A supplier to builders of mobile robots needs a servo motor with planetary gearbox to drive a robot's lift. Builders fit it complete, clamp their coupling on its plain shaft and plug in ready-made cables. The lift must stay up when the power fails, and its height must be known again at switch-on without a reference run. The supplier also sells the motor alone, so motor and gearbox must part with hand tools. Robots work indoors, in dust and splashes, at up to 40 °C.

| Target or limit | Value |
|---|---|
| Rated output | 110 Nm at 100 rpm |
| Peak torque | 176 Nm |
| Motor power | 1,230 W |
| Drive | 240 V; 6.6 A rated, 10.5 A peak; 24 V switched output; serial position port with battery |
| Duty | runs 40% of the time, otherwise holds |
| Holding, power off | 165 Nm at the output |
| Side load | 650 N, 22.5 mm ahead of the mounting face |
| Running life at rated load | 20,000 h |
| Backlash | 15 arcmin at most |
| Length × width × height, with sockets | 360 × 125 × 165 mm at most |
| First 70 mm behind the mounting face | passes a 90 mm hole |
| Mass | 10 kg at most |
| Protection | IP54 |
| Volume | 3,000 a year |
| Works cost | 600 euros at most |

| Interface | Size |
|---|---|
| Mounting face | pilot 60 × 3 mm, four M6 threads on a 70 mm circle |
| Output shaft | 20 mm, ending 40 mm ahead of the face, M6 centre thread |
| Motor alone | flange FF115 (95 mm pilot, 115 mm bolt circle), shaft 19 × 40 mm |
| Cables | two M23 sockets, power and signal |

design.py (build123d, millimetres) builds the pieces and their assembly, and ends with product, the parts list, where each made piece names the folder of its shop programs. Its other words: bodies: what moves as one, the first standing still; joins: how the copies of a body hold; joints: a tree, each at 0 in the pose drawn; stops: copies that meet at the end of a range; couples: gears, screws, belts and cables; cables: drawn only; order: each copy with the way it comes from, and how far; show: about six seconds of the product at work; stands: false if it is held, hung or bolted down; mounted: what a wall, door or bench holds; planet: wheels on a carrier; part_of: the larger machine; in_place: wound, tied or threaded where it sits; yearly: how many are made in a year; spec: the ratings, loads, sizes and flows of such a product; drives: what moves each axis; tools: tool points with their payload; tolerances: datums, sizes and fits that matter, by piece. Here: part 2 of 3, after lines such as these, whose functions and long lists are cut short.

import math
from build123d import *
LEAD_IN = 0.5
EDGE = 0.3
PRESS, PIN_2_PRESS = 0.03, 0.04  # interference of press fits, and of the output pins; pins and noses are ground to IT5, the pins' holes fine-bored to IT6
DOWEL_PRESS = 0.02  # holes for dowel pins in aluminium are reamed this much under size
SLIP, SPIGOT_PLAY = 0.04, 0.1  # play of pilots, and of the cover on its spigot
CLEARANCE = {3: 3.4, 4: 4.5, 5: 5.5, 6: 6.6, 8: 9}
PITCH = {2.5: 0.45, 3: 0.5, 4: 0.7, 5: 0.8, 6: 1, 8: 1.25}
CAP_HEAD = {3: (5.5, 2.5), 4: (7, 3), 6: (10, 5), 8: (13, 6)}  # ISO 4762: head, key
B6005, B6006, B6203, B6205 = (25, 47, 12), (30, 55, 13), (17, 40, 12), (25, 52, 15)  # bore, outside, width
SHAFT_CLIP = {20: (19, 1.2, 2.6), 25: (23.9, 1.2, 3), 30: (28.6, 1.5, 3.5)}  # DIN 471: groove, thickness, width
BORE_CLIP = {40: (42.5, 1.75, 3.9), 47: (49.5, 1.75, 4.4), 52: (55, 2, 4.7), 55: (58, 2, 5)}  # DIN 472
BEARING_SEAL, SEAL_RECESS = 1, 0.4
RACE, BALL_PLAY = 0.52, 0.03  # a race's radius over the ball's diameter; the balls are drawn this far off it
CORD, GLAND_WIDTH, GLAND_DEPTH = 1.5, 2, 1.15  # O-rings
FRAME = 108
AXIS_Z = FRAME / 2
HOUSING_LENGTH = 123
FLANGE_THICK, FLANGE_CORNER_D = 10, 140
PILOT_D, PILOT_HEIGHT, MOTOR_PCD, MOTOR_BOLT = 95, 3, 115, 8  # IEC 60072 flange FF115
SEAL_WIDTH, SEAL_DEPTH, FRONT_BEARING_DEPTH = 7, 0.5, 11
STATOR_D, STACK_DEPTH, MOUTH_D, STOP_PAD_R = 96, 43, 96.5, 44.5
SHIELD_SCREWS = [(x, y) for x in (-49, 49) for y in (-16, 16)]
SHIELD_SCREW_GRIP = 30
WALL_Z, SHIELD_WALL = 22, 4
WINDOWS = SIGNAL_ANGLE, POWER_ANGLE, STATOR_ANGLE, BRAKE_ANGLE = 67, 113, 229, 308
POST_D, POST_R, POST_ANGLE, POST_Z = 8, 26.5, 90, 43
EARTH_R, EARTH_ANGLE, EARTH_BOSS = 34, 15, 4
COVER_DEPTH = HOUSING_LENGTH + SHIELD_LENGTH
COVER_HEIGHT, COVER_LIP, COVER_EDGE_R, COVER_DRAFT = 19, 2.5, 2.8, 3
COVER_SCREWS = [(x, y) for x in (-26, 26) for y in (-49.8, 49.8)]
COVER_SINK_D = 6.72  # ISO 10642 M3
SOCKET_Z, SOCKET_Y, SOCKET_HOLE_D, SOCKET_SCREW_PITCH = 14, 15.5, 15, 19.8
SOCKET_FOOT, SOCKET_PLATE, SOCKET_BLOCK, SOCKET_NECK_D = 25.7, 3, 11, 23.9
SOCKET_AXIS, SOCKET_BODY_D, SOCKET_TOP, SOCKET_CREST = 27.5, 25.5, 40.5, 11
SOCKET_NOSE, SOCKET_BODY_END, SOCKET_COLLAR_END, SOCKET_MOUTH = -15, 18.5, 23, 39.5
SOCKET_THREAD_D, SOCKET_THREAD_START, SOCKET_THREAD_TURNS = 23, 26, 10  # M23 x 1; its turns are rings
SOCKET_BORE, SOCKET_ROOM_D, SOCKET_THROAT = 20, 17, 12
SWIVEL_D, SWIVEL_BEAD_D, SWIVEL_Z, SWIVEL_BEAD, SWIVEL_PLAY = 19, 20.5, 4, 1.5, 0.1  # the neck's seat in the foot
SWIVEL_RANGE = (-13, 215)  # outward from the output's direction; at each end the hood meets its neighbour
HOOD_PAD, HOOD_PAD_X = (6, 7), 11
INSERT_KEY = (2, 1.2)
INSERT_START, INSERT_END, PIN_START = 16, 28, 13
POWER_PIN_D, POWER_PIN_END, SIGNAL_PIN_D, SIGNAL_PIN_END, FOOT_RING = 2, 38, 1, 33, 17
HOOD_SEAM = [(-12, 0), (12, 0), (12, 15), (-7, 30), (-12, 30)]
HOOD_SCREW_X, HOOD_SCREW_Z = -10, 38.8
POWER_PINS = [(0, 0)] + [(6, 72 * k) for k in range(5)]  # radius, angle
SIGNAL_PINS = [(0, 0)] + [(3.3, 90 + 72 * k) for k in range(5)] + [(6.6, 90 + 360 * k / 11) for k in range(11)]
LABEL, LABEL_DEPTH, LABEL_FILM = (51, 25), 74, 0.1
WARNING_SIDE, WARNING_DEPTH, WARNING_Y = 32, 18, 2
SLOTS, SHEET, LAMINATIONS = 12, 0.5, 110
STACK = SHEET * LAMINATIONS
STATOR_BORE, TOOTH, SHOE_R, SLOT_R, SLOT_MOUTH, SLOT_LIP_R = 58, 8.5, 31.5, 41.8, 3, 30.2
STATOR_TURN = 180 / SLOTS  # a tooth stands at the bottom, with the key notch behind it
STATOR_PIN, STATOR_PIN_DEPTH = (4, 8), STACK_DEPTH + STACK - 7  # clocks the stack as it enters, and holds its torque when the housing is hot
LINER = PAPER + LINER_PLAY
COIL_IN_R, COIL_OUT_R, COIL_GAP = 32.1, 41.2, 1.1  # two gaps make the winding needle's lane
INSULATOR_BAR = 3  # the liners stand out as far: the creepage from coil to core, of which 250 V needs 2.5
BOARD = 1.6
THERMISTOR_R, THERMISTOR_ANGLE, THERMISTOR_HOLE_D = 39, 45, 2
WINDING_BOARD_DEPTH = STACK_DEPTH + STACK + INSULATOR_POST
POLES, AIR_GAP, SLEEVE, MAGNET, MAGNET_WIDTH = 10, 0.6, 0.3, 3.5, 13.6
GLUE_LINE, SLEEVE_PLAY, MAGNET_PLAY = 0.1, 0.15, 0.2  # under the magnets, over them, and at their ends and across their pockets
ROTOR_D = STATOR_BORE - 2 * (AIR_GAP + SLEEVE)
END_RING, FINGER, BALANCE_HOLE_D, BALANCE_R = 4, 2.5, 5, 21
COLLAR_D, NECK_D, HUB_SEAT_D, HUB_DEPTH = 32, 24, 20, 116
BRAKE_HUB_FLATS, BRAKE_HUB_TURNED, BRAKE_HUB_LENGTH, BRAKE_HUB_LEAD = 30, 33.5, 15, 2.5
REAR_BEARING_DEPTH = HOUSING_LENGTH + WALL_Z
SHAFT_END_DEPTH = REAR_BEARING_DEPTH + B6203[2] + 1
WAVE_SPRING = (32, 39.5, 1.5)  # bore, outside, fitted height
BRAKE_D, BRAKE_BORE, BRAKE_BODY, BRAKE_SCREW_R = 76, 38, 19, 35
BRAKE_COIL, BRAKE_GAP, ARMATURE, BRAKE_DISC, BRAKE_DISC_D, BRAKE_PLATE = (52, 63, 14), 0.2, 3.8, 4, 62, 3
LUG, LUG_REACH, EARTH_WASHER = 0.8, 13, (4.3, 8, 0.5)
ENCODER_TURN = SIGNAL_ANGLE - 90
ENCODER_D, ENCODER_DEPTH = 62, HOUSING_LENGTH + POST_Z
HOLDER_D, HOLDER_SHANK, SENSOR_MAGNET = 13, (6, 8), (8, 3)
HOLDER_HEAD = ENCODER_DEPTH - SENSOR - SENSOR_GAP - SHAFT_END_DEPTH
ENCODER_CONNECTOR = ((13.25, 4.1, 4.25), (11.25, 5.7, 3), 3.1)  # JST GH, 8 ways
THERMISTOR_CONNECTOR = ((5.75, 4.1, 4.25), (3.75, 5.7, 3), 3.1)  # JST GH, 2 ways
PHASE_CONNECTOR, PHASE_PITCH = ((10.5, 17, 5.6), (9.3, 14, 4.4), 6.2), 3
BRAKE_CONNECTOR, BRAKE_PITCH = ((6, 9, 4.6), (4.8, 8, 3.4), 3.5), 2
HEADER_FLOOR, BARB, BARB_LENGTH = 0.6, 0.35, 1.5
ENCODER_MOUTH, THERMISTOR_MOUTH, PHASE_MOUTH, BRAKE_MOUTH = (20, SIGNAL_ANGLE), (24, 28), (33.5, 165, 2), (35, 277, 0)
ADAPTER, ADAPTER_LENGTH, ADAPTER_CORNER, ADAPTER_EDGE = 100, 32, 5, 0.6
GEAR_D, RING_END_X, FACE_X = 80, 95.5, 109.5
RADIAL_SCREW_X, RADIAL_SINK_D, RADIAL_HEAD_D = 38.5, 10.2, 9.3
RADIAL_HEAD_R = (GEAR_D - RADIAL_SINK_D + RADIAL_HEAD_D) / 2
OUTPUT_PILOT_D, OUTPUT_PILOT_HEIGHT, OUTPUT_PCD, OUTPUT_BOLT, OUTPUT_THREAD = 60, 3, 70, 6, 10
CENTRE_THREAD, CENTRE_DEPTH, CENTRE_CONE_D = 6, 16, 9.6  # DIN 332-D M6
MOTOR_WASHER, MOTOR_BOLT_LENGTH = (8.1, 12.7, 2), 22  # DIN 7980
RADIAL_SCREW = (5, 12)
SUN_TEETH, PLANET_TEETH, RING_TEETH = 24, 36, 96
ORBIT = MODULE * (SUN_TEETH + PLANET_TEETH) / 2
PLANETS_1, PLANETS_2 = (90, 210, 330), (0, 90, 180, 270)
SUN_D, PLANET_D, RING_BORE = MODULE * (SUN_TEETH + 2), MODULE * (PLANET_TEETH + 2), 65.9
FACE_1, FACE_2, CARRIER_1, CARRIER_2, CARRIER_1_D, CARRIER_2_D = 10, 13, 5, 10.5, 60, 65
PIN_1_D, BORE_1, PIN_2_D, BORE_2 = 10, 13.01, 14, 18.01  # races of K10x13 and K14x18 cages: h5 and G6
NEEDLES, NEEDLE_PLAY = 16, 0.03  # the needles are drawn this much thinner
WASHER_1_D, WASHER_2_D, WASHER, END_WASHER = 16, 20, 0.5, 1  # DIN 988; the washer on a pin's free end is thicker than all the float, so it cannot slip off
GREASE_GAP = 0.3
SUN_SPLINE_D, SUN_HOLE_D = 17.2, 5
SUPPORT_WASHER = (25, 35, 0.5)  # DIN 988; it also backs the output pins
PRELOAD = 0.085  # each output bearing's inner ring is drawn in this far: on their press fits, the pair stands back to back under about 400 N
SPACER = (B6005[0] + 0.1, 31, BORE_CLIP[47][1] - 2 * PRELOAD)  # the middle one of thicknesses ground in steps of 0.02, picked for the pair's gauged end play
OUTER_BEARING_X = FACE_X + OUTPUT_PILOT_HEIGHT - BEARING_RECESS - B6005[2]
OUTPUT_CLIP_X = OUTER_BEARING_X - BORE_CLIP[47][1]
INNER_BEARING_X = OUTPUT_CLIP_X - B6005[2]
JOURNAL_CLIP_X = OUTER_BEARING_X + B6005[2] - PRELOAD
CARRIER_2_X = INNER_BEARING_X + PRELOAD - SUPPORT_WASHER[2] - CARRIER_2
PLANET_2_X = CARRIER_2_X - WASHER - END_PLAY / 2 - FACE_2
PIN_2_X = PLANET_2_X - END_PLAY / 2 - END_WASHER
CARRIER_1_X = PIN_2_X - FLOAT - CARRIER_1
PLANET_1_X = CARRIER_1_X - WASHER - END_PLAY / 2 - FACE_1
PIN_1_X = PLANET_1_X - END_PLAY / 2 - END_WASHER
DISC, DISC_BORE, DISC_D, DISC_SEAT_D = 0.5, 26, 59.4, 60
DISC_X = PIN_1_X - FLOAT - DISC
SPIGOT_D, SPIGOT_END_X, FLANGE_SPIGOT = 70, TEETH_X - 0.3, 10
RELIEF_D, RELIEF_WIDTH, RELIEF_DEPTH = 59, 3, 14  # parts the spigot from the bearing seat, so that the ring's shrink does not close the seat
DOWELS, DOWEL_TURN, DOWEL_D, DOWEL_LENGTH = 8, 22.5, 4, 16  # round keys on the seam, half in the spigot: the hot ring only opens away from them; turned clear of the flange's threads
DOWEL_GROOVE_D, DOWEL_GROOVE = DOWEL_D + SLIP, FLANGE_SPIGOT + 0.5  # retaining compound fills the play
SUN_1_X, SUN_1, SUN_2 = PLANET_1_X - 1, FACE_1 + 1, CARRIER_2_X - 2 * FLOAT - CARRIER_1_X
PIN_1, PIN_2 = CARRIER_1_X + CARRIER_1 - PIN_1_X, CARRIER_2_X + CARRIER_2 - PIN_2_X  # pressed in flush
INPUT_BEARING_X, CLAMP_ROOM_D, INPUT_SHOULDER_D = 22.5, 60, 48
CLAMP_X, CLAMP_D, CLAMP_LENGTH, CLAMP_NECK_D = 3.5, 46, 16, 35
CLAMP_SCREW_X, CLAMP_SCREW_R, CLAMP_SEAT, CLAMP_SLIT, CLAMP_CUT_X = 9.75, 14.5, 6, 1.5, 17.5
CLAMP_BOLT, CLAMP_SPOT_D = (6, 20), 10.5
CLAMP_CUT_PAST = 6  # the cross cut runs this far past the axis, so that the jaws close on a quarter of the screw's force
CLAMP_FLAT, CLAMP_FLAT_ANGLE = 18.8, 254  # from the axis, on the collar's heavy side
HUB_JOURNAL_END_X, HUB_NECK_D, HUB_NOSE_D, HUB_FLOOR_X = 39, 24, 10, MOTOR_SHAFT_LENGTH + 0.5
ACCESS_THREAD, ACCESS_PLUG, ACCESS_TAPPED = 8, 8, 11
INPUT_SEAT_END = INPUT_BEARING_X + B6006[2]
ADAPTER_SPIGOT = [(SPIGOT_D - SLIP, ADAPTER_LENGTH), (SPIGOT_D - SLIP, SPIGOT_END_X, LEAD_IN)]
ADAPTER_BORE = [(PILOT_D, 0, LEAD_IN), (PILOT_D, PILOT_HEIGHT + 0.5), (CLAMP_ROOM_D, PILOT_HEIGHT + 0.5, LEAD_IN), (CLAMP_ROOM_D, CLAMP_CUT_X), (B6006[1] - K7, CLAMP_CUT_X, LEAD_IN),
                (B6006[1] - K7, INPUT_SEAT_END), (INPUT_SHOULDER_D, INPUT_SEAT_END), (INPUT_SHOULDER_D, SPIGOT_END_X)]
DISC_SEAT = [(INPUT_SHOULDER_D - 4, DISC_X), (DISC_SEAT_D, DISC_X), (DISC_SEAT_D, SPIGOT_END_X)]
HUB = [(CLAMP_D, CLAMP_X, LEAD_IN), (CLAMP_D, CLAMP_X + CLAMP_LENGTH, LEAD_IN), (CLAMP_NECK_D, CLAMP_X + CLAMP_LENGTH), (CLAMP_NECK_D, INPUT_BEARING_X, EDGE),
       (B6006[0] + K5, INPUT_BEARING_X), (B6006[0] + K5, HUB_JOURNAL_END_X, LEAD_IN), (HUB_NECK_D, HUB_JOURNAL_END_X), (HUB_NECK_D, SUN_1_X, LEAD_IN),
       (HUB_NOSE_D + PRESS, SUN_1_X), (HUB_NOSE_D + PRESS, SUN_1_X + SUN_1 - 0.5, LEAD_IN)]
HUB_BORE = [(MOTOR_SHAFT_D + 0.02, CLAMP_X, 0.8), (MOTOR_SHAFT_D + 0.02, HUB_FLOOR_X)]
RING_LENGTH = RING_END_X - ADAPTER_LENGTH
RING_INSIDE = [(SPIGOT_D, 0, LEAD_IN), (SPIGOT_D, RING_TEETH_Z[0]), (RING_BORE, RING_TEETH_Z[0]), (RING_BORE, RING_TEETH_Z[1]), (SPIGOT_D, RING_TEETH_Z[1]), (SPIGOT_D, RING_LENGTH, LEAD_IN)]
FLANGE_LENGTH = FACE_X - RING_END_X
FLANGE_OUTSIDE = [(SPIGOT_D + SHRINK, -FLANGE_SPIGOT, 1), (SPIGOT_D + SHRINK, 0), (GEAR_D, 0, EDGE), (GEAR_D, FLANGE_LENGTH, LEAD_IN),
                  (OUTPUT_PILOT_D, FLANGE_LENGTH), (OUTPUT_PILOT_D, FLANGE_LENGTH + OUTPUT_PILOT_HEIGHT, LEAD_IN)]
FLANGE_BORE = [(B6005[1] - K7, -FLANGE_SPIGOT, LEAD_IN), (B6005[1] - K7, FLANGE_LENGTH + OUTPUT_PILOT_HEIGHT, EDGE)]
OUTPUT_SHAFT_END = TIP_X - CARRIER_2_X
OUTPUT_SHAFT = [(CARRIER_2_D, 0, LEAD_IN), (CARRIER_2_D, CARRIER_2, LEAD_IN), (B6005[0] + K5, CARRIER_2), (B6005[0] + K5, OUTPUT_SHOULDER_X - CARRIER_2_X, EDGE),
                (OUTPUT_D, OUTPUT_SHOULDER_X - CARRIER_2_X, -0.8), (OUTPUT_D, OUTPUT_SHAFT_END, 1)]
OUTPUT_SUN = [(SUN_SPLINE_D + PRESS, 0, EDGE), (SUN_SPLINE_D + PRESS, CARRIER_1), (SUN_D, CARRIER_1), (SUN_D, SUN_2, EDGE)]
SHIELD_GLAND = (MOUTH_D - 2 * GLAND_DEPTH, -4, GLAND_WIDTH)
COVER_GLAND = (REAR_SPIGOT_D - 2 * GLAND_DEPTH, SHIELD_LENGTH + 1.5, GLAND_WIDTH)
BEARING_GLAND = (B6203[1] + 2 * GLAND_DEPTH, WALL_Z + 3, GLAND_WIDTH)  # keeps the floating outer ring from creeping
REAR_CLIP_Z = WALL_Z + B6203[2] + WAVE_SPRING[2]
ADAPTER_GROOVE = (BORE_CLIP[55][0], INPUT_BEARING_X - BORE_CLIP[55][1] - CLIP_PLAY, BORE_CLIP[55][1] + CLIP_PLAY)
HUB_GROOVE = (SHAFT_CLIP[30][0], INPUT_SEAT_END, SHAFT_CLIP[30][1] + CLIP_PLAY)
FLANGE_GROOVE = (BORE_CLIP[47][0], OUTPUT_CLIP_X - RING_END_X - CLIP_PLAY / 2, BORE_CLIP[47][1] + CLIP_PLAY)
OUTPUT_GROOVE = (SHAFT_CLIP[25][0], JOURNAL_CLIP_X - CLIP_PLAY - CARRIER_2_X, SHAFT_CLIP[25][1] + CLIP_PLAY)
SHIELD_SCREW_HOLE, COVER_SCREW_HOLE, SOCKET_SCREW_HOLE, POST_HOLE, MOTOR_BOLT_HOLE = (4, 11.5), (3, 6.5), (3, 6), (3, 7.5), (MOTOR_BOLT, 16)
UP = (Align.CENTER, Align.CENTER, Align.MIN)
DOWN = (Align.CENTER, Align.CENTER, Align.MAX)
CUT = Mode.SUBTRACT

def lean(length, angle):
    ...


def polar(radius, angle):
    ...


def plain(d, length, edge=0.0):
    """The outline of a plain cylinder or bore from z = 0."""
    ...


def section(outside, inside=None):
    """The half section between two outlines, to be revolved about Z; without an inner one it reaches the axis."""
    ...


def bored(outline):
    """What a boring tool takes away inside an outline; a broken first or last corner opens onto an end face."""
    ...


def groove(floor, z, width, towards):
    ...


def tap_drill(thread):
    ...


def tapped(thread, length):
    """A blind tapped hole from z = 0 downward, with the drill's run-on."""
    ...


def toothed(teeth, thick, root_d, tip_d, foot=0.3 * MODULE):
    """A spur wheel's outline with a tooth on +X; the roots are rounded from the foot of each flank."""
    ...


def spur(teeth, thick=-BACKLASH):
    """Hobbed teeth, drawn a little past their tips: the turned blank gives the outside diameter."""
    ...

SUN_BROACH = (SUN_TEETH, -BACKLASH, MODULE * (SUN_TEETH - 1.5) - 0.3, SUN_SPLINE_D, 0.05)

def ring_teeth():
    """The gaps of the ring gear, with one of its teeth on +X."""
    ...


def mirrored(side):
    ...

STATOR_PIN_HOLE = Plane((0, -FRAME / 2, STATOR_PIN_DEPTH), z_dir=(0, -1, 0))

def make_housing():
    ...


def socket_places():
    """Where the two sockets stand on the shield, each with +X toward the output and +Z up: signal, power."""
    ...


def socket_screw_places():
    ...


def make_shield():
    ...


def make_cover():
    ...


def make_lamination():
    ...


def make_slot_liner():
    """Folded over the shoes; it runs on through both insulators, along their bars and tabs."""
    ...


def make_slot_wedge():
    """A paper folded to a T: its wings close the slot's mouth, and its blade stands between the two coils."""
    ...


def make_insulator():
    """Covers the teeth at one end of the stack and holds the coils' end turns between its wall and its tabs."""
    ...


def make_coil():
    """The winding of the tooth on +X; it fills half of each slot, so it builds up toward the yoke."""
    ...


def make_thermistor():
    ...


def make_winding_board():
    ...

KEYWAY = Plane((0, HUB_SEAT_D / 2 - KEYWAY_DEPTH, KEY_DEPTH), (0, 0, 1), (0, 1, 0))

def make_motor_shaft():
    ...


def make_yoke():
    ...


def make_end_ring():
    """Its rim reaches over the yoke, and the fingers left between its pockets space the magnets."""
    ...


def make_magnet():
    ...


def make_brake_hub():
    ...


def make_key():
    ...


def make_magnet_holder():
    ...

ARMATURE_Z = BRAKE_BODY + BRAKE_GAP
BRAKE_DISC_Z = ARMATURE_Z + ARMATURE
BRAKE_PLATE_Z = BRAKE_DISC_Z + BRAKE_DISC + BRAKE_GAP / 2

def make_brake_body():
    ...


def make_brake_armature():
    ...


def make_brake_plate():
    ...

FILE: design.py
def make_brake_disc():
    with BuildPart() as disc:
        with BuildSketch():
            Circle(BRAKE_DISC_D / 2)
            RegularPolygon(BRAKE_HUB_FLATS / 2 + SLIP, 6, major_radius=False, rotation=30, mode=CUT)
        extrude(amount=BRAKE_DISC)
        chamfer(disc.edges().filter_by(GeomType.LINE).filter_by(Plane.XY), LEAD_IN)
    return disc.part


# ---------------------------------------------------------------- encoder and earth
def make_encoder_board():
    with BuildPart() as board:
        with BuildSketch():
            Circle(ENCODER_D / 2)
            with PolarLocations(POST_R, 3, POST_ANGLE - ENCODER_TURN):
                Circle(3.2 / 2, mode=CUT)
        extrude(amount=BOARD)
    return board.part


def make_header(body, plug, deep):
    """The fixed half of a connector; its mouth lies at y = 0 and faces +Y."""
    with BuildPart() as header:
        Box(*body, align=(Align.CENTER, Align.MAX, Align.MIN))
        with Locations((0, 0, HEADER_FLOOR)):
            Box(plug[0], 2 * deep, plug[2], align=UP, mode=CUT)
        with Locations((0, -deep / 2, HEADER_FLOOR)):
            Box(plug[0] / 2 + 0.4, BARB_LENGTH + 0.2, body[2], align=UP, mode=CUT)  # window for the plug's barb
    return header.part


def make_plug(body, plug, deep):
    top = HEADER_FLOOR + plug[2]
    with BuildPart() as half:
        with Locations((0, plug[1] / 2 - deep, HEADER_FLOOR)):
            Box(*plug, align=UP)
        with Locations((0, 1.4, top)):
            Box(plug[0] / 2, 2, body[2] - top + BARB, align=UP)  # the latch's finger pad
        with BuildSketch(Plane.YZ):
            with Locations((-(deep + BARB_LENGTH) / 2, top)):
                Polygon((0, 0), (BARB_LENGTH, 0), (BARB_LENGTH, BARB), align=None)
        extrude(amount=plug[0] / 4, both=True)
    return half.part


def make_earth_lug():
    with BuildPart() as lug:
        with BuildSketch():
            Circle(4)
            Rectangle(8, 4, align=(Align.MIN, Align.CENTER))
            Circle(4.3 / 2, mode=CUT)
        extrude(amount=LUG)
        with Locations(Plane((LUG_REACH - 6, 0, 1.8), z_dir=(1, 0, 0))):
            Cylinder(1.9, 6, align=UP)
    return lug.part


# ---------------------------------------------------------------- M23 sockets: z = 0 is the foot, the mouth faces +X
SOCKET_LINE = Plane((0, 0, SOCKET_AXIS), (0, 1, 0), (1, 0, 0))


def socket_passage():
    """The way for the leads: up through the foot and out along the hood, with the elbow's throat eased."""
    with BuildPart() as passage:
        Cylinder(SOCKET_HOLE_D / 2, SOCKET_AXIS, align=UP)
        with Locations(SOCKET_LINE.offset(-SOCKET_HOLE_D / 2)):
            Cylinder(SOCKET_ROOM_D / 2, 2 * SOCKET_MOUTH, align=UP)
        with Locations(Plane((0, 0, SOCKET_AXIS - SOCKET_THROAT), z_dir=(1, 0, 1))):
            Cylinder(SOCKET_THROAT / 2, SOCKET_ROOM_D, align=UP)
    return passage.part


def swivel(play=0.0):
    """The neck's spigot, with the bead that keeps it in the foot."""
    return [(SWIVEL_BEAD_D - play, SWIVEL_Z + play), (SWIVEL_BEAD_D - play, SWIVEL_Z + SWIVEL_BEAD), (SWIVEL_D - play, SWIVEL_Z + SWIVEL_BEAD), (SWIVEL_D - play, SOCKET_BLOCK)]


def screw_reliefs():
    with BuildSketch(Plane.XY.offset(SOCKET_PLATE)) as reliefs:
        with GridLocations(SOCKET_SCREW_PITCH + 3, SOCKET_SCREW_PITCH + 3, 2, 2):
            RectangleRounded(8.7, 8.7, 2.85)
    return reliefs.sketch


def make_socket_foot():
    with BuildPart() as foot:
        with BuildSketch():
            RectangleRounded(SOCKET_FOOT, SOCKET_FOOT, 3)
        extrude(amount=SOCKET_PLATE)
        with BuildSketch(Plane.XY.offset(SOCKET_PLATE)):
            Rectangle(SOCKET_FOOT - 0.8, SOCKET_FOOT - 0.8)
        extrude(amount=SOCKET_BLOCK - SOCKET_PLATE)
        with GridLocations(SOCKET_SCREW_PITCH, SOCKET_SCREW_PITCH, 2, 2):
            Cylinder(3.2 / 2, SOCKET_PLATE, align=UP, mode=CUT)
        extrude(screw_reliefs(), SOCKET_BLOCK, mode=CUT)
        # the neck's seat, the way for the leads and the gland of the O-ring
        revolve(section(swivel()), Axis.Z, mode=CUT)
        Cylinder(SOCKET_HOLE_D / 2, SOCKET_BLOCK, align=UP, mode=CUT)
        revolve(groove(FOOT_RING + 2 * CORD + 1, 0, GLAND_DEPTH, FOOT_RING), Axis.Z, mode=CUT)
    return foot.part


def make_socket_neck():
    """Turns in the foot against the friction of the unit's own seal and spring, and carries the hood."""
    with BuildPart() as neck:
        revolve(section([*swivel(SWIVEL_PLAY), (SOCKET_NECK_D, SOCKET_BLOCK, EDGE), (SOCKET_NECK_D, SOCKET_TOP)]), Axis.Z)
        with BuildSketch(Plane.XZ):
            Polygon(*HOOD_SEAM, align=None)
        extrude(amount=SOCKET_BODY_D, both=True, mode=Mode.INTERSECT)
        extrude(screw_reliefs(), SOCKET_TOP, mode=CUT)
        add(socket_passage(), mode=CUT)
        with Locations((HOOD_SCREW_X, 0, HOOD_SEAM[-1][1])):
            add(tapped(2.5, 8.5), mode=CUT)
    return neck.part


def make_socket_hood():
    radius, root_d = SOCKET_BODY_D / 2, SOCKET_THREAD_D - 1.2
    ridges = [p for k in range(SOCKET_THREAD_TURNS) for p in ((root_d, SOCKET_THREAD_START + k + 0.1), (SOCKET_THREAD_D, SOCKET_THREAD_START + k + 0.5), (root_d, SOCKET_THREAD_START + k + 0.9))]
    with BuildPart() as spout:
        revolve(section([(SOCKET_BODY_D - 1.5, SOCKET_BODY_END), (SOCKET_BODY_D - 1.5, SOCKET_COLLAR_END, EDGE), (root_d - 0.3, SOCKET_COLLAR_END), (root_d - 0.3, SOCKET_THREAD_START - 0.7),
                         (SOCKET_THREAD_D, SOCKET_THREAD_START - 0.7), *ridges, (root_d, SOCKET_MOUTH, EDGE)]), Axis.Z)
        with Locations((0, 0, SOCKET_THREAD_START - 0.7)), Locations([Rot(0, 0, a) * Pos(root_d / 2 + 1.05, 0) for a in (-5, 45, 135, 185, 270)]):
            Box(2, 4.5, SOCKET_THREAD_TURNS + 1, align=UP, mode=CUT)  # flats for the quick-lock plug
    with BuildPart() as hood:
        # a barrel with a flat crest, drawn in to a round nose at the rear
        with BuildSketch(SOCKET_LINE.offset(SOCKET_NOSE)):
            Circle(radius)
            crest = SOCKET_TOP - SOCKET_AXIS
            Polygon((-SOCKET_CREST / 2 - 2.5, crest - 3.5), (SOCKET_CREST / 2 + 2.5, crest - 3.5), (SOCKET_CREST / 2, crest), (-SOCKET_CREST / 2, crest), align=None)
        extrude(amount=SOCKET_BODY_END - SOCKET_NOSE)
        with BuildSketch(Plane.XY.offset(SOCKET_TOP)) as plan:
            side = [(SOCKET_NOSE, SOCKET_CREST / 2 - 1), (-4, radius + 0.3), (SOCKET_MOUTH, radius + 0.3)]
            Polygon(*reversed(mirrored(side)), align=None)
            fillet(plan.vertices().group_by(Axis.X)[0], 8)
            fillet(plan.vertices().filter_by_position(Axis.X, -5, -3), 16)
        extrude(amount=SOCKET_TOP, dir=(0, 0, -1), mode=Mode.INTERSECT)
        with BuildSketch(Plane.XZ):
            Polygon(*HOOD_SEAM, align=None)
        extrude(amount=SOCKET_BODY_D, both=True, mode=CUT)
        with Locations((HOOD_PAD_X, 0, SOCKET_AXIS)):
            Box(HOOD_PAD[0], SOCKET_BODY_D + 0.2, HOOD_PAD[1])  # a flat pad on each side
        with Locations(SOCKET_LINE.offset(6)), Locations([Rot(0, 0, a) * Pos(radius + 0.3, 0) for a in (14, 34, 146, 166)]):
            Box(1.4, 2, 19, mode=CUT)  # grip flutes
        add(SOCKET_LINE * spout.part)
        with Locations((HOOD_SCREW_X, 0, SOCKET_TOP)):
            CounterBoreHole(2.7 / 2, 5.6 / 2, SOCKET_TOP - HOOD_SCREW_Z, SOCKET_TOP)
        add(socket_passage(), mode=CUT)
        with Locations(SOCKET_LINE.offset(INSERT_START)):
            Cylinder(SOCKET_BORE / 2, SOCKET_MOUTH, align=UP, mode=CUT)
    return hood.part


def make_hood_screw():
    with BuildPart() as screw:
        revolve(section([(2.5, -16, EDGE), (2.5, 0), (5, 0), (5, 2.1, -1.2)]), Axis.Z)
        with Locations((0, 0, 2.1)), PolarLocations(0, 2, 0, 180):
            Box(2.8, 0.6, 2.4, mode=CUT)
    return screw.part


def make_insert(pins, pin_d):
    with BuildPart() as insert:
        revolve(section([(SOCKET_BORE, INSERT_START), (SOCKET_BORE, SOCKET_MOUTH - 1), (SOCKET_BORE - 1.2, SOCKET_MOUTH - 1), (SOCKET_BORE - 1.2, INSERT_END)]), Axis.Z)
        with Locations((0, SOCKET_BORE / 2 - 0.3 - INSERT_KEY[1] / 2, INSERT_END)):
            Box(*INSERT_KEY, SOCKET_MOUTH - 1 - INSERT_END, align=UP)  # keys the cable's plug
        with Locations([polar(*p) for p in pins]):
            Cylinder(pin_d / 2, SOCKET_MOUTH, align=UP, mode=CUT)
    return insert.part


def make_contact(d, end):
    with BuildPart() as contact:
        revolve(section([(d, PIN_START), (d, end, -0.4 * d)]), Axis.Z)
    return contact.part


def make_rating_label():
    with BuildPart() as label:
        with BuildSketch():
            RectangleRounded(*LABEL, 2)
        extrude(amount=LABEL_FILM)
    return label.part


def make_warning_label():
    with BuildPart() as label:
        with BuildSketch():
            RegularPolygon(WARNING_SIDE / math.sqrt(3), 3)
            fillet(vertices(), 2)
        extrude(amount=LABEL_FILM)
    return label.part


# ---------------------------------------------------------------- gearbox: +Z points to the output
ACCESS = Plane((ADAPTER / 2, CLAMP_SCREW_R, CLAMP_SCREW_X), z_dir=(1, 0, 0))
CLAMP_SCREW = Plane((CLAMP_SEAT, CLAMP_SCREW_R, CLAMP_SCREW_X), z_dir=(1, 0, 0))


def radial_places(radius, z):
    return [Rot(0, 0, 90 * k) * Plane((radius, 0, z), z_dir=(1, 0, 0)).location for k in range(4)]


def make_adapter():
    with BuildPart() as adapter:
        with BuildSketch():
            Rectangle(ADAPTER, ADAPTER)
            chamfer(vertices(), ADAPTER_CORNER)
        extrude(amount=ADAPTER_LENGTH)
        chamfer(adapter.edges().filter_by(Plane.XY), ADAPTER_EDGE)
        revolve(section(ADAPTER_SPIGOT), Axis.Z)
        revolve(bored(ADAPTER_BORE), Axis.Z, mode=CUT)
        revolve(bored(DISC_SEAT), Axis.Z, mode=CUT)
        revolve(groove(*ADAPTER_GROOVE, 0), Axis.Z, mode=CUT)
        with Locations(Plane.YX), PolarLocations(MOTOR_PCD / 2, 4, 45):
            add(tapped(*MOTOR_BOLT_HOLE), mode=CUT)
        with Locations(radial_places(SPIGOT_D / 2, RADIAL_SCREW_X)):
            Cylinder(RADIAL_SCREW[0] / 2, (SPIGOT_D - INPUT_SHOULDER_D) / 2 + 1, align=DOWN, mode=CUT)
        with Locations(ACCESS):
            Cylinder(ACCESS_THREAD / 2, ACCESS_TAPPED, align=DOWN, mode=CUT)
            Cylinder(tap_drill(ACCESS_THREAD) / 2, ADAPTER / 2, align=DOWN, mode=CUT)
    return adapter.part


def make_clamp_hub():
    with BuildPart() as hub:
        revolve(section(HUB), Axis.Z)
        revolve(bored(HUB_BORE), Axis.Z, mode=CUT)
        revolve(groove(*HUB_GROOVE, CLAMP_D), Axis.Z, mode=CUT)
        # a slit along the collar and a cut across it free the two jaws
        Box(CLAMP_SLIT, CLAMP_D, CLAMP_CUT_X, align=(Align.CENTER, Align.MIN, Align.MIN), mode=CUT)
        with Locations((0, -CLAMP_CUT_PAST, CLAMP_CUT_X)):
            Box(2 * CLAMP_D, CLAMP_D, CLAMP_SLIT, align=(Align.CENTER, Align.MIN, Align.MAX), mode=CUT)
        with Locations(CLAMP_SCREW):
            Cylinder(CLAMP_SPOT_D / 2, CLAMP_D, align=UP, mode=CUT)
            Cylinder(CLEARANCE[CLAMP_BOLT[0]] / 2, CLAMP_SEAT, align=DOWN, mode=CUT)
            Cylinder(CLAMP_BOLT[0] / 2, CLAMP_D, align=DOWN, mode=CUT)
        # a flat opposite the cuts balances the hub with its screw
        with PolarLocations(CLAMP_FLAT, 1, CLAMP_FLAT_ANGLE):
            Box(CLAMP_D, CLAMP_D, CLAMP_X + CLAMP_LENGTH, align=(Align.MIN, Align.CENTER, Align.MIN), mode=CUT)
    return hub.part


def make_input_sun():
    with BuildPart() as sun:
        extrude(spur(SUN_TEETH), SUN_1)
        revolve(section(plain(SUN_D, SUN_1, EDGE), plain(HUB_NOSE_D, SUN_1, LEAD_IN)), Axis.Z, mode=Mode.INTERSECT)
    return sun.part


def make_output_sun():
    """Its teeth are turned down at one end, where they are the first carrier's spline."""
    with BuildPart() as sun:
        extrude(spur(SUN_TEETH), SUN_2)
        revolve(section(OUTPUT_SUN, plain(SUN_HOLE_D, SUN_2)), Axis.Z, mode=Mode.INTERSECT)
    return sun.part


def make_planet(bore, width):
    with BuildPart() as planet:
        extrude(spur(PLANET_TEETH), width)
        revolve(section(plain(PLANET_D, width, EDGE), plain(bore, width, EDGE)), Axis.Z, mode=Mode.INTERSECT)
    return planet.part


def make_pin(d, length):
    with BuildPart() as pin:
        revolve(section(plain(d, length, EDGE)), Axis.Z)
    return pin.part


def make_input_carrier():
    with BuildPart() as carrier:
        revolve(section(plain(CARRIER_1_D, CARRIER_1, LEAD_IN), plain(SUN_BROACH[2] + 0.3, CARRIER_1, EDGE)), Axis.Z)
        extrude(toothed(*SUN_BROACH), CARRIER_1, mode=CUT)
        with Locations([polar(ORBIT, a) for a in PLANETS_1]):
            Cylinder((PIN_1_D - PRESS) / 2, CARRIER_1, align=UP, mode=CUT)
    return carrier.part

def make_output_shaft():
    """In one piece with the second stage's carrier, so that solid steel lies between the pins' seats."""
    with BuildPart() as shaft:
        revolve(section(OUTPUT_SHAFT), Axis.Z)
        revolve(groove(*OUTPUT_GROOVE, CARRIER_2_D), Axis.Z, mode=CUT)
        with Locations([polar(ORBIT, a) for a in PLANETS_2]):
            Cylinder((PIN_2_D - PIN_2_PRESS) / 2, CARRIER_2, align=UP, mode=CUT)
        with Locations((0, 0, OUTPUT_SHAFT_END)):
            add(tapped(CENTRE_THREAD, CENTRE_DEPTH), mode=CUT)
            CounterSinkHole(CENTRE_THREAD / 2, CENTRE_CONE_D / 2, CENTRE_DEPTH / 2, 60)
    return shaft.part


def make_grease(planets, d, height):
    """The fill on a carrier between two planets, as it lies before the first run spreads it"""
    with BuildPart() as grease:
        revolve(section(plain(d, height), plain(SUN_D + 2 * GREASE_GAP, height)), Axis.Z, 360 / planets)
        with PolarLocations(ORBIT, planets):
            Cylinder(PLANET_D / 2 + GREASE_GAP, height, align=UP, mode=CUT)
    return grease.part


def make_ring_gear():
    with BuildPart() as ring:
        revolve(section(plain(GEAR_D, RING_LENGTH, EDGE), RING_INSIDE), Axis.Z)
        extrude(ring_teeth(), RING_LENGTH, mode=CUT)
        with Locations(radial_places(GEAR_D / 2, RADIAL_SCREW_X - ADAPTER_LENGTH)):
            CounterSinkHole(CLEARANCE[RADIAL_SCREW[0]] / 2, RADIAL_SINK_D / 2, GEAR_D - SPIGOT_D, 90)
        with Locations((0, 0, RING_LENGTH)), PolarLocations(SPIGOT_D / 2, DOWELS, DOWEL_TURN):
            Cylinder(DOWEL_GROOVE_D / 2, DOWEL_GROOVE, align=DOWN, mode=CUT)
    return ring.part


def make_output_flange():
    """Mounting face as on 80 mm planetary gearboxes: pilot 60 h7, 4 x M6 on a 70 mm circle."""
    with BuildPart() as flange:
        revolve(section(FLANGE_OUTSIDE, FLANGE_BORE), Axis.Z)
        revolve(groove(*FLANGE_GROOVE, 0), Axis.Z, mode=CUT)
        with Locations((0, 0, FLANGE_LENGTH)), PolarLocations(OUTPUT_PCD / 2, 4, 45):
            add(tapped(OUTPUT_BOLT, OUTPUT_THREAD), mode=CUT)
        revolve(groove(RELIEF_D + RELIEF_WIDTH, -FLANGE_SPIGOT, RELIEF_DEPTH, RELIEF_D - RELIEF_WIDTH), Axis.Z, mode=CUT)
        with Locations((0, 0, -FLANGE_SPIGOT)), PolarLocations(SPIGOT_D / 2, DOWELS, DOWEL_TURN):
            Cylinder((DOWEL_D - DOWEL_PRESS) / 2, DOWEL_LENGTH, align=UP, mode=CUT)
    return flange.part


def make_ring(bore, outside, height, edge=0.0):
    """Washers, spacers, sleeves and other plain rings."""
    with BuildPart() as ring:
        revolve(section(plain(outside, height, edge), plain(bore, height, edge)), Axis.Z)
    return ring.part


# ---------------------------------------------------------------- standard parts
def make_cap_screw(d, length):
    head, key = CAP_HEAD[d]
    with BuildPart() as screw:
        revolve(section([(d, -length, min(0.12 * d, 0.6)), (d, 0), (head, 0), (head, d, 0.1 * d)]), Axis.Z)
        with BuildSketch(Plane.XY.offset(d)):
            RegularPolygon(key / 2, 6, major_radius=False)
        extrude(amount=-0.55 * d, mode=CUT)
    return screw.part


def make_sunk_screw(d, length, head, key, lobes=False):
    with BuildPart() as screw:
        revolve(section([(d, -length, 0.1 * d), (d, (d - head) / 2), (head, 0)]), Axis.Z)
        with BuildSketch():
            if lobes:
                Circle(key / 2)
                with PolarLocations(0.56 * key, 6):
                    Circle(0.2 * key, mode=CUT)
            else:
                RegularPolygon(key / 2, 6, major_radius=False)
        extrude(amount=-0.4 * d, mode=CUT)
    return screw.part


def make_screw_plug():
    with BuildPart() as plug:
        revolve(section([(ACCESS_THREAD, -ACCESS_PLUG, 0.6), (ACCESS_THREAD, 0, LEAD_IN)]), Axis.Z)
        with BuildSketch():
            RegularPolygon(ACCESS_THREAD / 4, 6, major_radius=False)
        extrude(amount=-ACCESS_PLUG / 2, mode=CUT)
    return plug.part


def make_rod(d, length, edge):
    with BuildPart() as rod:
        revolve(section(plain(d, length, edge)), Axis.Z)
    return rod.part


def make_o_ring(bore, cord=CORD):
    with BuildPart() as ring:
        Torus((bore + cord) / 2, cord / 2)
    return ring.part


def bearing_sizes(bore, outside, width):
    """Shoulders of the inner and the outer ring, the balls' diameter and their pitch radius."""
    wall = outside - bore
    return bore + 0.32 * wall, outside - 0.26 * wall, 0.29 * wall, (bore + outside) / 4


def make_inner_ring(bore, outside, width):
    shoulder, _, ball, pitch_r = bearing_sizes(bore, outside, width)
    with BuildPart() as ring:
        revolve(section(plain(shoulder, width), plain(bore, width, LEAD_IN)), Axis.Z)
        with Locations((0, 0, width / 2)):
            Torus(pitch_r + (RACE - 0.5) * ball - BALL_PLAY, RACE * ball, mode=CUT)
    return ring.part


def make_outer_ring(bore, outside, width, shields=True):
    """With its balls, and with its two shields unless they are pieces of their own."""
    shoulder, land, ball, pitch_r = bearing_sizes(bore, outside, width)
    with BuildPart() as ring:
        revolve(section(plain(outside, width, LEAD_IN), plain(land, width, EDGE)), Axis.Z)
        with Locations((0, 0, width / 2)), PolarLocations(pitch_r, 9):
            Sphere(ball / 2)
        for z in (SEAL_RECESS, width - SEAL_RECESS - BEARING_SEAL) if shields else ():
            revolve(groove(land + 1, z, BEARING_SEAL, shoulder + 0.1), Axis.Z)
    return ring.part


def make_bearing_seal():
    shoulder, land, *_ = bearing_sizes(*B6005)
    return make_ring(shoulder + 0.1, land, BEARING_SEAL)


def make_needle_cage(pin_d, bore, width):
    pitch_r, needle_d = (pin_d + bore) / 4, (bore - pin_d) / 2 - NEEDLE_PLAY
    with BuildPart() as cage:
        revolve(section(plain(bore - 0.6, width - 0.2), plain(pin_d + 0.6, width - 0.2)), Axis.Z)
        with Locations((0, 0, 1)), PolarLocations(pitch_r, NEEDLES):
            Cylinder(needle_d / 2, width - 2.2, align=UP)
    return cage.part


def make_shaft_clip(d):
    floor, thick, width = SHAFT_CLIP[d]
    with BuildPart() as clip:
        with BuildSketch():
            with Locations((0, width / 5)):
                Circle(floor / 2 + 0.8 * width)
            with Locations((0, -floor / 2 - 0.5 * width)):
                RectangleRounded(3.4 * width, 1.8 * width, 0.6 * width)
            Circle(floor / 2, mode=CUT)
            Rectangle(1.5, d, align=(Align.CENTER, Align.MAX), mode=CUT)
            with Locations([(side * width, -floor / 2 - 0.65 * width) for side in (-1, 1)]):
                Circle(1, mode=CUT)
        extrude(amount=thick)
    return clip.part


def make_bore_clip(d):
    floor, thick, width = BORE_CLIP[d]
    eyes = [polar(floor / 2 - 0.85 * width, -90 + side * 20) for side in (-1, 1)]
    with BuildPart() as clip:
        with BuildSketch():
            Circle(floor / 2)
            with Locations((0, -width / 5)):
                Circle(floor / 2 - 0.8 * width, mode=CUT)
            Polygon((0, 0), polar(d, -110), polar(d, -70), align=None, mode=CUT)
            with Locations(eyes):
                Circle(0.6 * width)
                Circle(1.25, mode=CUT)
        extrude(amount=thick)
    return clip.part


def make_shaft_seal():
    bore, outside, _ = B6205
    with BuildPart() as seal:
        revolve(section([(outside, 0, LEAD_IN), (outside, SEAL_WIDTH, LEAD_IN), (outside - 4, SEAL_WIDTH), (outside - 4, 2), (bore + 6, 2), (bore + 5, SEAL_WIDTH - 1)],
                        [(bore + 3, 0), (bore + 2, 3), (bore, 4.5), (bore, 5), (bore + 2, SEAL_WIDTH - 1)]), Axis.Z)
    return seal.part


# ---------------------------------------------------------------- places
def ahead(x, turn=0):
    """On the axis at station x, with +Z toward the output and +Y up."""
    return Plane((x, 0, AXIS_Z), (0, 1, 0), (1, 0, 0)).location * Rot(0, 0, turn)


def behind(depth, turn=0):
    """On the axis at that depth, with +Z toward the rear and +Y up."""
    return Plane((-depth, 0, AXIS_Z), (0, -1, 0), (-1, 0, 0)).location * Rot(0, 0, turn)


def orbiting(x, angles):
    """A stage's planet axes at station x, each with a tooth gap toward the sun."""
    return [ahead(x, a) * Pos(ORBIT, 0) * Rot(0, 0, 180 / PLANET_TEETH) for a in angles]


def stator(z=0.0, turn=0):
    """On the axis, z behind the stack's front face, turned with the stack."""
    return behind(STACK_DEPTH + z, STATOR_TURN + turn)


def on_board(radius, angle):
    """A header on the encoder board, with its mouth outward."""
    return behind(ENCODER_DEPTH + BOARD, angle - 90) * Pos(0, radius)


def on_wall(radius, angle, along):
    """A header that lies on the back of the shield's wall, along its circle."""
    return behind(REAR_BEARING_DEPTH + SHIELD_WALL, angle) * Pos(radius, along)


SHIELD = behind(HOUSING_LENGTH)
SOCKETS = [SHIELD * place for place in socket_places()]
SIGNAL_SOCKET, POWER_SOCKET = (place * SOCKET_LINE.location for place in SOCKETS)
BRAKE_X = -REAR_BEARING_DEPTH
EARTH = SHIELD * Rot(0, 0, EARTH_ANGLE) * Pos(EARTH_R, 0, WALL_Z + SHIELD_WALL + EARTH_BOSS) * Rot(0, 0, 100)
ENCODER_HEADER, THERMISTOR_HEADER, PHASE_HEADER, BRAKE_HEADER = on_board(*ENCODER_MOUTH), on_board(*THERMISTOR_MOUTH), on_wall(*PHASE_MOUTH), on_wall(*BRAKE_MOUTH)
COIL_END = [lean(r, 180 / SLOTS) - COIL_GAP - TOOTH / 2 - LINER for r in (COIL_IN_R, COIL_OUT_R)]
COIL_SLOPE = Pos((COIL_IN_R + COIL_OUT_R) / 2, 0, STACK + INSULATOR_BAR + sum(COIL_END) / 2) * Rot(0, -180 / SLOTS, 0)
THERMISTOR = stator(0, THERMISTOR_ANGLE) * COIL_SLOPE * Pos(1.3, 0)

if __name__ == "__main__":
    lamination, liner, wedge, insulator, coil = make_lamination(), make_slot_liner(), make_slot_wedge(), make_insulator(), make_coil()
    magnet, end_ring = make_magnet(), make_end_ring()
    foot, neck, hood, hood_screw = make_socket_foot(), make_socket_neck(), make_socket_hood(), make_hood_screw()
    socket_ring, foot_ring = make_o_ring(21.5, 1.8), make_o_ring(FOOT_RING)
    power_contact, signal_contact = make_contact(POWER_PIN_D, POWER_PIN_END), make_contact(SIGNAL_PIN_D, SIGNAL_PIN_END)
    planet_1, pin_1, cage_1 = make_planet(BORE_1, FACE_1), make_pin(PIN_1_D, PIN_1), make_needle_cage(PIN_1_D, BORE_1, FACE_1)
    planet_2, pin_2, cage_2 = make_planet(BORE_2, FACE_2), make_pin(PIN_2_D, PIN_2), make_needle_cage(PIN_2_D, BORE_2, FACE_2)
    washer_1, end_washer_1 = make_ring(PIN_1_D + SLIP, WASHER_1_D, WASHER), make_ring(PIN_1_D + SLIP, WASHER_1_D, END_WASHER)
    washer_2, end_washer_2 = make_ring(PIN_2_D + SLIP, WASHER_2_D, WASHER), make_ring(PIN_2_D + SLIP, WASHER_2_D, END_WASHER)
    grease_1, grease_2 = make_grease(len(PLANETS_1), DISC_D, CARRIER_1_X - PIN_1_X), make_grease(len(PLANETS_2), CARRIER_2_D, CARRIER_2_X - PIN_2_X)
    output_inner, output_outer, output_seal = make_inner_ring(*B6005), make_outer_ring(*B6005, shields=False), make_bearing_seal()
    m3, m4, shield_screw, motor_bolt = make_cap_screw(3, 8), make_cap_screw(4, 10), make_cap_screw(4, 40), make_cap_screw(MOTOR_BOLT, MOTOR_BOLT_LENGTH)
    cover_screw, radial_screw = make_sunk_screw(3, 8, COVER_SINK_D, 2), make_sunk_screw(*RADIAL_SCREW, RADIAL_HEAD_D, 4.5, lobes=True)
    dowel, motor_washer, shaft_clip = make_rod(DOWEL_D, DOWEL_LENGTH, DOWEL_D / 10), make_ring(*MOTOR_WASHER), make_shaft_clip(25)
    output_bearings = (INNER_BEARING_X, OUTER_BEARING_X)

    assembly = Compound(children=[
        behind(0) * make_housing(),  # Housing-1
        SHIELD * make_shield(),  # End shield-1
        behind(COVER_DEPTH) * make_cover(),  # Rear cover-1
        *[SHIELD * Pos(x, y, SHIELD_SCREW_GRIP) * shield_screw for x, y in SHIELD_SCREWS],  # Shield screw
        *[behind(COVER_DEPTH + COVER_LIP) * Pos(x, y) * cover_screw for x, y in COVER_SCREWS],  # Cover screw
        SHIELD * Pos(0, 0, SHIELD_GLAND[1] + GLAND_WIDTH / 2) * make_o_ring(94),  # Shield O-ring-1
        SHIELD * Pos(0, 0, COVER_GLAND[1] + GLAND_WIDTH / 2) * make_o_ring(91.5),  # Cover O-ring-1
        Plane((-LABEL_DEPTH, -FRAME / 2, AXIS_Z), (1, 0, 0), (0, -1, 0)).location * make_rating_label(),  # Rating label-1
        Location((-WARNING_DEPTH, WARNING_Y, FRAME), (0, 0, 180)) * make_warning_label(),  # Warning label-1

        behind(0) * STATOR_PIN_HOLE.offset(-STATOR_PIN[1]).location * make_rod(*STATOR_PIN, STATOR_PIN[0] / 10),  # Stator pin-1
        *[stator(k * SHEET) * lamination for k in range(LAMINATIONS)],  # Lamination
        *[stator(0, 360 * k / SLOTS) * liner for k in range(SLOTS)],  # Slot liner
        *[stator(0, 360 * k / SLOTS) * wedge for k in range(SLOTS)],  # Slot wedge
        ahead(-STACK_DEPTH, STATOR_TURN) * insulator,  # Insulator-1
        stator(STACK) * insulator,  # Insulator-2
        *[stator(0, 360 * (k + 0.5) / SLOTS) * coil for k in range(SLOTS)],  # Stator coil
        THERMISTOR * make_thermistor(),  # Thermistor-1
        behind(WINDING_BOARD_DEPTH, STATOR_TURN) * make_winding_board(),  # Winding board-1

        behind(0) * make_motor_shaft(),  # Motor shaft-1
        behind(STACK_DEPTH) * make_yoke(),  # Rotor yoke-1
        *[behind(STACK_DEPTH + MAGNET_PLAY, 360 * k / POLES) * magnet for k in range(POLES)],  # Rotor magnet
        behind(STACK_DEPTH - END_RING) * end_ring,  # End ring-1
        ahead(-STACK_DEPTH - STACK - END_RING) * end_ring,  # End ring-2
        behind(STACK_DEPTH - END_RING) * make_ring(ROTOR_D, ROTOR_D + 2 * SLEEVE, STACK + 2 * END_RING),  # Rotor sleeve-1
        behind(FRONT_BEARING_DEPTH) * make_inner_ring(*B6205),  # Front bearing inner-1
        behind(FRONT_BEARING_DEPTH) * make_outer_ring(*B6205),  # Front bearing outer-1
        ahead(-FRONT_BEARING_DEPTH) * make_bore_clip(52),  # Circlip 52-1
        ahead(-FRONT_BEARING_DEPTH) * shaft_clip,  # Circlip 25-1
        behind(SEAL_DEPTH) * make_shaft_seal(),  # Shaft seal-1
        behind(REAR_BEARING_DEPTH) * make_inner_ring(*B6203),  # Rear bearing inner-1
        behind(REAR_BEARING_DEPTH) * make_outer_ring(*B6203),  # Rear bearing outer-1
        behind(REAR_BEARING_DEPTH + B6203[2]) * make_ring(*WAVE_SPRING),  # Wave spring-1
        SHIELD * Pos(0, 0, BEARING_GLAND[1] + GLAND_WIDTH / 2) * make_o_ring(39.5),  # Bearing O-ring-1
        SHIELD * Pos(0, 0, REAR_CLIP_Z) * make_bore_clip(40),  # Circlip 40-1

        behind(0) * KEYWAY.location * make_key(),  # Key-1
        behind(HUB_DEPTH, 90) * make_brake_hub(),  # Brake hub-1
        behind(HUB_DEPTH + BRAKE_HUB_LENGTH) * make_shaft_clip(20),  # Circlip 20-1
        ahead(BRAKE_X) * make_brake_body(),  # Brake body-1
        ahead(BRAKE_X + BRAKE_BODY - BRAKE_COIL[2]) * make_ring(*BRAKE_COIL[:2], BRAKE_COIL[2] - 1),  # Brake coil-1
        ahead(BRAKE_X + ARMATURE_Z) * make_brake_armature(),  # Brake armature-1
        ahead(BRAKE_X + BRAKE_DISC_Z) * make_brake_disc(),  # Brake disc-1
        ahead(BRAKE_X + BRAKE_PLATE_Z) * make_brake_plate(),  # Brake plate-1
        *[behind(REAR_BEARING_DEPTH + SHIELD_WALL, POST_ANGLE + 120 * k) * Pos(BRAKE_SCREW_R, 0) * m4 for k in range(3)],  # Brake screw

        behind(SHAFT_END_DEPTH) * make_magnet_holder(),  # Magnet holder-1
        behind(SHAFT_END_DEPTH + HOLDER_HEAD - SENSOR_MAGNET[1]) * make_rod(*SENSOR_MAGNET, 0.2),  # Encoder magnet-1
        behind(ENCODER_DEPTH, ENCODER_TURN) * make_encoder_board(),  # Encoder board-1
        ENCODER_HEADER * make_header(*ENCODER_CONNECTOR),  # Encoder header-1
        ENCODER_HEADER * make_plug(*ENCODER_CONNECTOR),  # Encoder plug-1
        THERMISTOR_HEADER * make_header(*THERMISTOR_CONNECTOR),  # Thermistor header-1
        THERMISTOR_HEADER * make_plug(*THERMISTOR_CONNECTOR),  # Thermistor plug-1
        PHASE_HEADER * make_header(*PHASE_CONNECTOR),  # Phase header-1
        PHASE_HEADER * make_plug(*PHASE_CONNECTOR),  # Phase plug-1
        BRAKE_HEADER * make_header(*BRAKE_CONNECTOR),  # Brake header-1
        BRAKE_HEADER * make_plug(*BRAKE_CONNECTOR),  # Brake plug-1
        *[behind(ENCODER_DEPTH + BOARD, POST_ANGLE + 120 * k) * Pos(POST_R, 0) * m3 for k in range(3)],  # Board screw
        EARTH * make_earth_lug(),  # Earth lug-1
        EARTH * Pos(0, 0, LUG) * make_ring(*EARTH_WASHER),  # Earth washer-1
        EARTH * Pos(0, 0, LUG + EARTH_WASHER[2]) * make_cap_screw(4, 8),  # Earth screw-1

        *[place * foot for place in SOCKETS],  # Socket foot
        *[place * neck for place in SOCKETS],  # Socket neck
        *[place * hood for place in SOCKETS],  # Socket hood
        *[place * Pos(HOOD_SCREW_X, 0, HOOD_SCREW_Z) * hood_screw for place in SOCKETS],  # Hood screw
        *[place * Pos(0, 0, SOCKET_COLLAR_END + 1.1) * socket_ring for place in (SIGNAL_SOCKET, POWER_SOCKET)],  # Socket O-ring
        *[place * Pos(0, 0, GLAND_DEPTH / 2) * foot_ring for place in SOCKETS],  # Foot O-ring
        *[SHIELD * place * Pos(0, 0, SOCKET_PLATE) * m3 for place in socket_screw_places()],  # Socket screw
        SIGNAL_SOCKET * make_insert(SIGNAL_PINS, SIGNAL_PIN_D),  # Signal insert-1
        POWER_SOCKET * make_insert(POWER_PINS, POWER_PIN_D),  # Power insert-1
        *[SIGNAL_SOCKET * Pos(polar(*p)) * signal_contact for p in SIGNAL_PINS],  # Signal contact
        *[POWER_SOCKET * Pos(polar(*p)) * power_contact for p in POWER_PINS],  # Power contact

        ahead(0) * make_adapter(),  # Adapter-1
        *[behind(FLANGE_THICK, 45 + 90 * k) * Pos(MOTOR_PCD / 2, 0) * motor_washer for k in range(4)],  # Lock washer
        *[behind(FLANGE_THICK + MOTOR_WASHER[2], 45 + 90 * k) * Pos(MOTOR_PCD / 2, 0) * motor_bolt for k in range(4)],  # Motor screw
        ahead(0) * ACCESS.location * make_screw_plug(),  # Access plug-1
        ahead(0) * make_clamp_hub(),  # Clamp hub-1
        ahead(0) * CLAMP_SCREW.location * make_cap_screw(*CLAMP_BOLT),  # Clamp screw-1
        ahead(INPUT_BEARING_X) * make_inner_ring(*B6006),  # Input bearing inner-1
        ahead(INPUT_BEARING_X) * make_outer_ring(*B6006),  # Input bearing outer-1
        behind(-INPUT_BEARING_X) * make_bore_clip(55),  # Circlip 55-1
        ahead(INPUT_SEAT_END) * make_shaft_clip(30),  # Circlip 30-1
        ahead(DISC_X) * make_ring(DISC_BORE, DISC_D, DISC),  # Thrust disc-1

        ahead(ADAPTER_LENGTH) * make_ring_gear(),  # Ring gear-1
        *[ahead(0) * place * radial_screw for place in radial_places(RADIAL_HEAD_R, RADIAL_SCREW_X)],  # Radial screw
        ahead(SUN_1_X) * make_input_sun(),  # Input sun-1
        *[place * planet_1 for place in orbiting(PLANET_1_X, PLANETS_1)],  # Input planet
        *[place * cage_1 for place in orbiting(PLANET_1_X + 0.1, PLANETS_1)],  # Input needle cage
        *[place * pin_1 for place in orbiting(PIN_1_X, PLANETS_1)],  # Input pin
        *[place * washer_1 for place in orbiting(CARRIER_1_X - WASHER, PLANETS_1)],  # Thrust washer
        *[place * end_washer_1 for place in orbiting(PIN_1_X, PLANETS_1)],  # End washer
        *[ahead(PIN_1_X, a) * grease_1 for a in PLANETS_1],  # Input grease
        ahead(CARRIER_1_X) * make_input_carrier(),  # Input carrier-1
        ahead(CARRIER_1_X) * make_output_sun(),  # Output sun-1
        *[place * planet_2 for place in orbiting(PLANET_2_X, PLANETS_2)],  # Output planet
        *[place * cage_2 for place in orbiting(PLANET_2_X + 0.1, PLANETS_2)],  # Output needle cage
        *[place * pin_2 for place in orbiting(PIN_2_X, PLANETS_2)],  # Output pin
        *[place * washer_2 for place in orbiting(CARRIER_2_X - WASHER, PLANETS_2)],  # Output thrust washer
        *[place * end_washer_2 for place in orbiting(PIN_2_X, PLANETS_2)],  # Output end washer
        *[ahead(PIN_2_X, a) * grease_2 for a in PLANETS_2],  # Output grease
        ahead(CARRIER_2_X) * make_output_shaft(),  # Output shaft-1

        ahead(RING_END_X) * make_output_flange(),  # Output flange-1
        *[ahead(RING_END_X - FLANGE_SPIGOT, DOWEL_TURN + 360 * k / DOWELS) * Pos(SPIGOT_D / 2, 0) * dowel for k in range(DOWELS)],  # Dowel
        ahead(CARRIER_2_X + CARRIER_2) * make_ring(*SUPPORT_WASHER),  # Support washer-1
        *[ahead(x) * output_inner for x in (INNER_BEARING_X + PRELOAD, OUTER_BEARING_X - PRELOAD)],  # Output bearing inner
        *[ahead(x) * output_outer for x in output_bearings],  # Output bearing outer
        *[ahead(x + z) * output_seal for x in output_bearings for z in (SEAL_RECESS, B6005[2] - SEAL_RECESS - BEARING_SEAL)],  # Output bearing seal
        ahead(OUTPUT_CLIP_X + PRELOAD) * make_ring(*SPACER),  # Bearing spacer-1
        ahead(OUTPUT_CLIP_X) * make_bore_clip(47),  # Circlip 47-1
        ahead(JOURNAL_CLIP_X, 40) * shaft_clip,  # Circlip 25-2
    ])


# ---------------------------------------------------------------- the product
def copies(name, count, first=1):
    return [f"{name}-{k}" for k in range(first, first + count)]


def made(name, material, finish, **more):
    return {name: {"folder": name.lower().replace(" ", "_"), "material": material, "finish": finish, **more}}


def bought(name, what, finish=None, **more):
    return {name: {"bought": what, **({"finish": finish} if finish else {}), **more}}


def thread(d, start, end, male=False):
    return {"male": male, "d": d, "pitch": PITCH[d], "from": list(start), "to": list(end)}


def band(size, d, z, centres=((0, 0),)):
    """The tolerance of a piece's round fits of diameter d, about the size as drawn."""
    return [{"at": [x, y, z], "d": d, "size": size} for x, y in centres]


def hinge(name, on, moves, place):
    return {"name": name, "type": "hinge", "on": on, "moves": moves, "at": list(place.position), "axis": [1, 0, 0]}


def swivel_joint(name, k, outward):
    """A socket's turn on its foot, which the bought unit's own friction holds."""
    return {**hinge(name, "frame", name, SOCKETS[k - 1] * Pos(0, 0, SOCKET_BLOCK)), "axis": [0, 0, outward], "range": list(SWIVEL_RANGE), "holds_by": [f"Socket neck-{k}", f"Socket foot-{k}"]}


def put(names, way, travel):
    return {"put": names if isinstance(names, list) else [names], "from": list(way), "travel": travel}


def each(names, way, travel):
    return [put(name, way, travel) for name in names]


def outward(place):
    return list(Plane(place).z_dir)


def way(x, y, depth, direction, body="frame"):
    """A cable's point in the motor's own coordinates: x to the near side, y up, depth to the rear."""
    return [body, [-depth, -x, AXIS_Z + y], [-direction[2], -direction[0], direction[1]]]


REARWARD, FORWARD, DOWNWARD = (0, 0, 1), (0, 0, -1), (0, -1, 0)
SOCKET_DEPTH = HOUSING_LENGTH + SOCKET_Z


def from_socket(side, pin, across, along, sunk=7):
    """From a contact's crimp end round the elbow and down through the foot; across and along place it in the hole, and it runs straight until it is sunk so deep."""
    x, y = polar(*pin)
    socket = "signal socket" if side > 0 else "power socket"
    return [way(side * SOCKET_Y - x, FRAME / 2 + SOCKET_AXIS + y, SOCKET_DEPTH - PIN_START, REARWARD, socket),
            way(side * SOCKET_Y + across, FRAME / 2 + SOCKET_AXIS + y - PIN_START - along, SOCKET_DEPTH + along, DOWNWARD, socket),
            way(side * SOCKET_Y + across, FRAME / 2 - sunk, SOCKET_DEPTH + along, DOWNWARD)]


def lead(name, d, colour, points):
    return {"name": name, "d": d, "finish": colour + " plastic", "through": points}


def at_pad(radius, angle, depth, direction):
    return way(*polar(radius, angle), depth, direction)


def toward(angle, sign=1):
    return (*polar(sign, angle), 0)


def beside(radius, angle, shift, depth, direction):
    """A point of a bundle that runs along the axis; shift places it sideways."""
    return at_pad(radius, angle + math.degrees(shift / radius), depth, direction)


def circling(radius, angle, height, sign=1):
    """A point of a lead that runs round the bearing boss, so high above the shield's wall."""
    return at_pad(radius, angle, WALL_BACK + height, toward(angle + 90, sign))


def at_connector(place, connector, half, shift=0.0, sign=1):
    """Where a lead meets a header's back or a plug's tail."""
    body, plug, deep = connector
    end = Plane(place * Pos(shift, plug[1] - deep if half == "plug" else -body[1], HEADER_FLOOR + plug[2] / 2))
    return ["frame", list(end.origin), list(end.y_dir * sign)]


def to_encoder(shift):
    """Through the shield's window and over the board's rim into the plug."""
    level = ENCODER_DEPTH + BOARD + HEADER_FLOOR + ENCODER_CONNECTOR[1][2] / 2
    run = [(PAST_BRAKE_R + 1, WALL_FRONT, REARWARD), (PAST_BRAKE_R + 1, level - 8, REARWARD), (PAST_BRAKE_R - 7, level, toward(SIGNAL_ANGLE, -1))]
    return [*[beside(r, SIGNAL_ANGLE, shift, depth, direction) for r, depth, direction in run], at_connector(ENCODER_HEADER, ENCODER_CONNECTOR, "plug", -shift, -1)]


BOARD_BACK = WINDING_BOARD_DEPTH + BOARD
WALL_FRONT, WALL_BACK = REAR_BEARING_DEPTH, REAR_BEARING_DEPTH + SHIELD_WALL
END_TURNS = STACK_DEPTH + STACK + INSULATOR_BAR
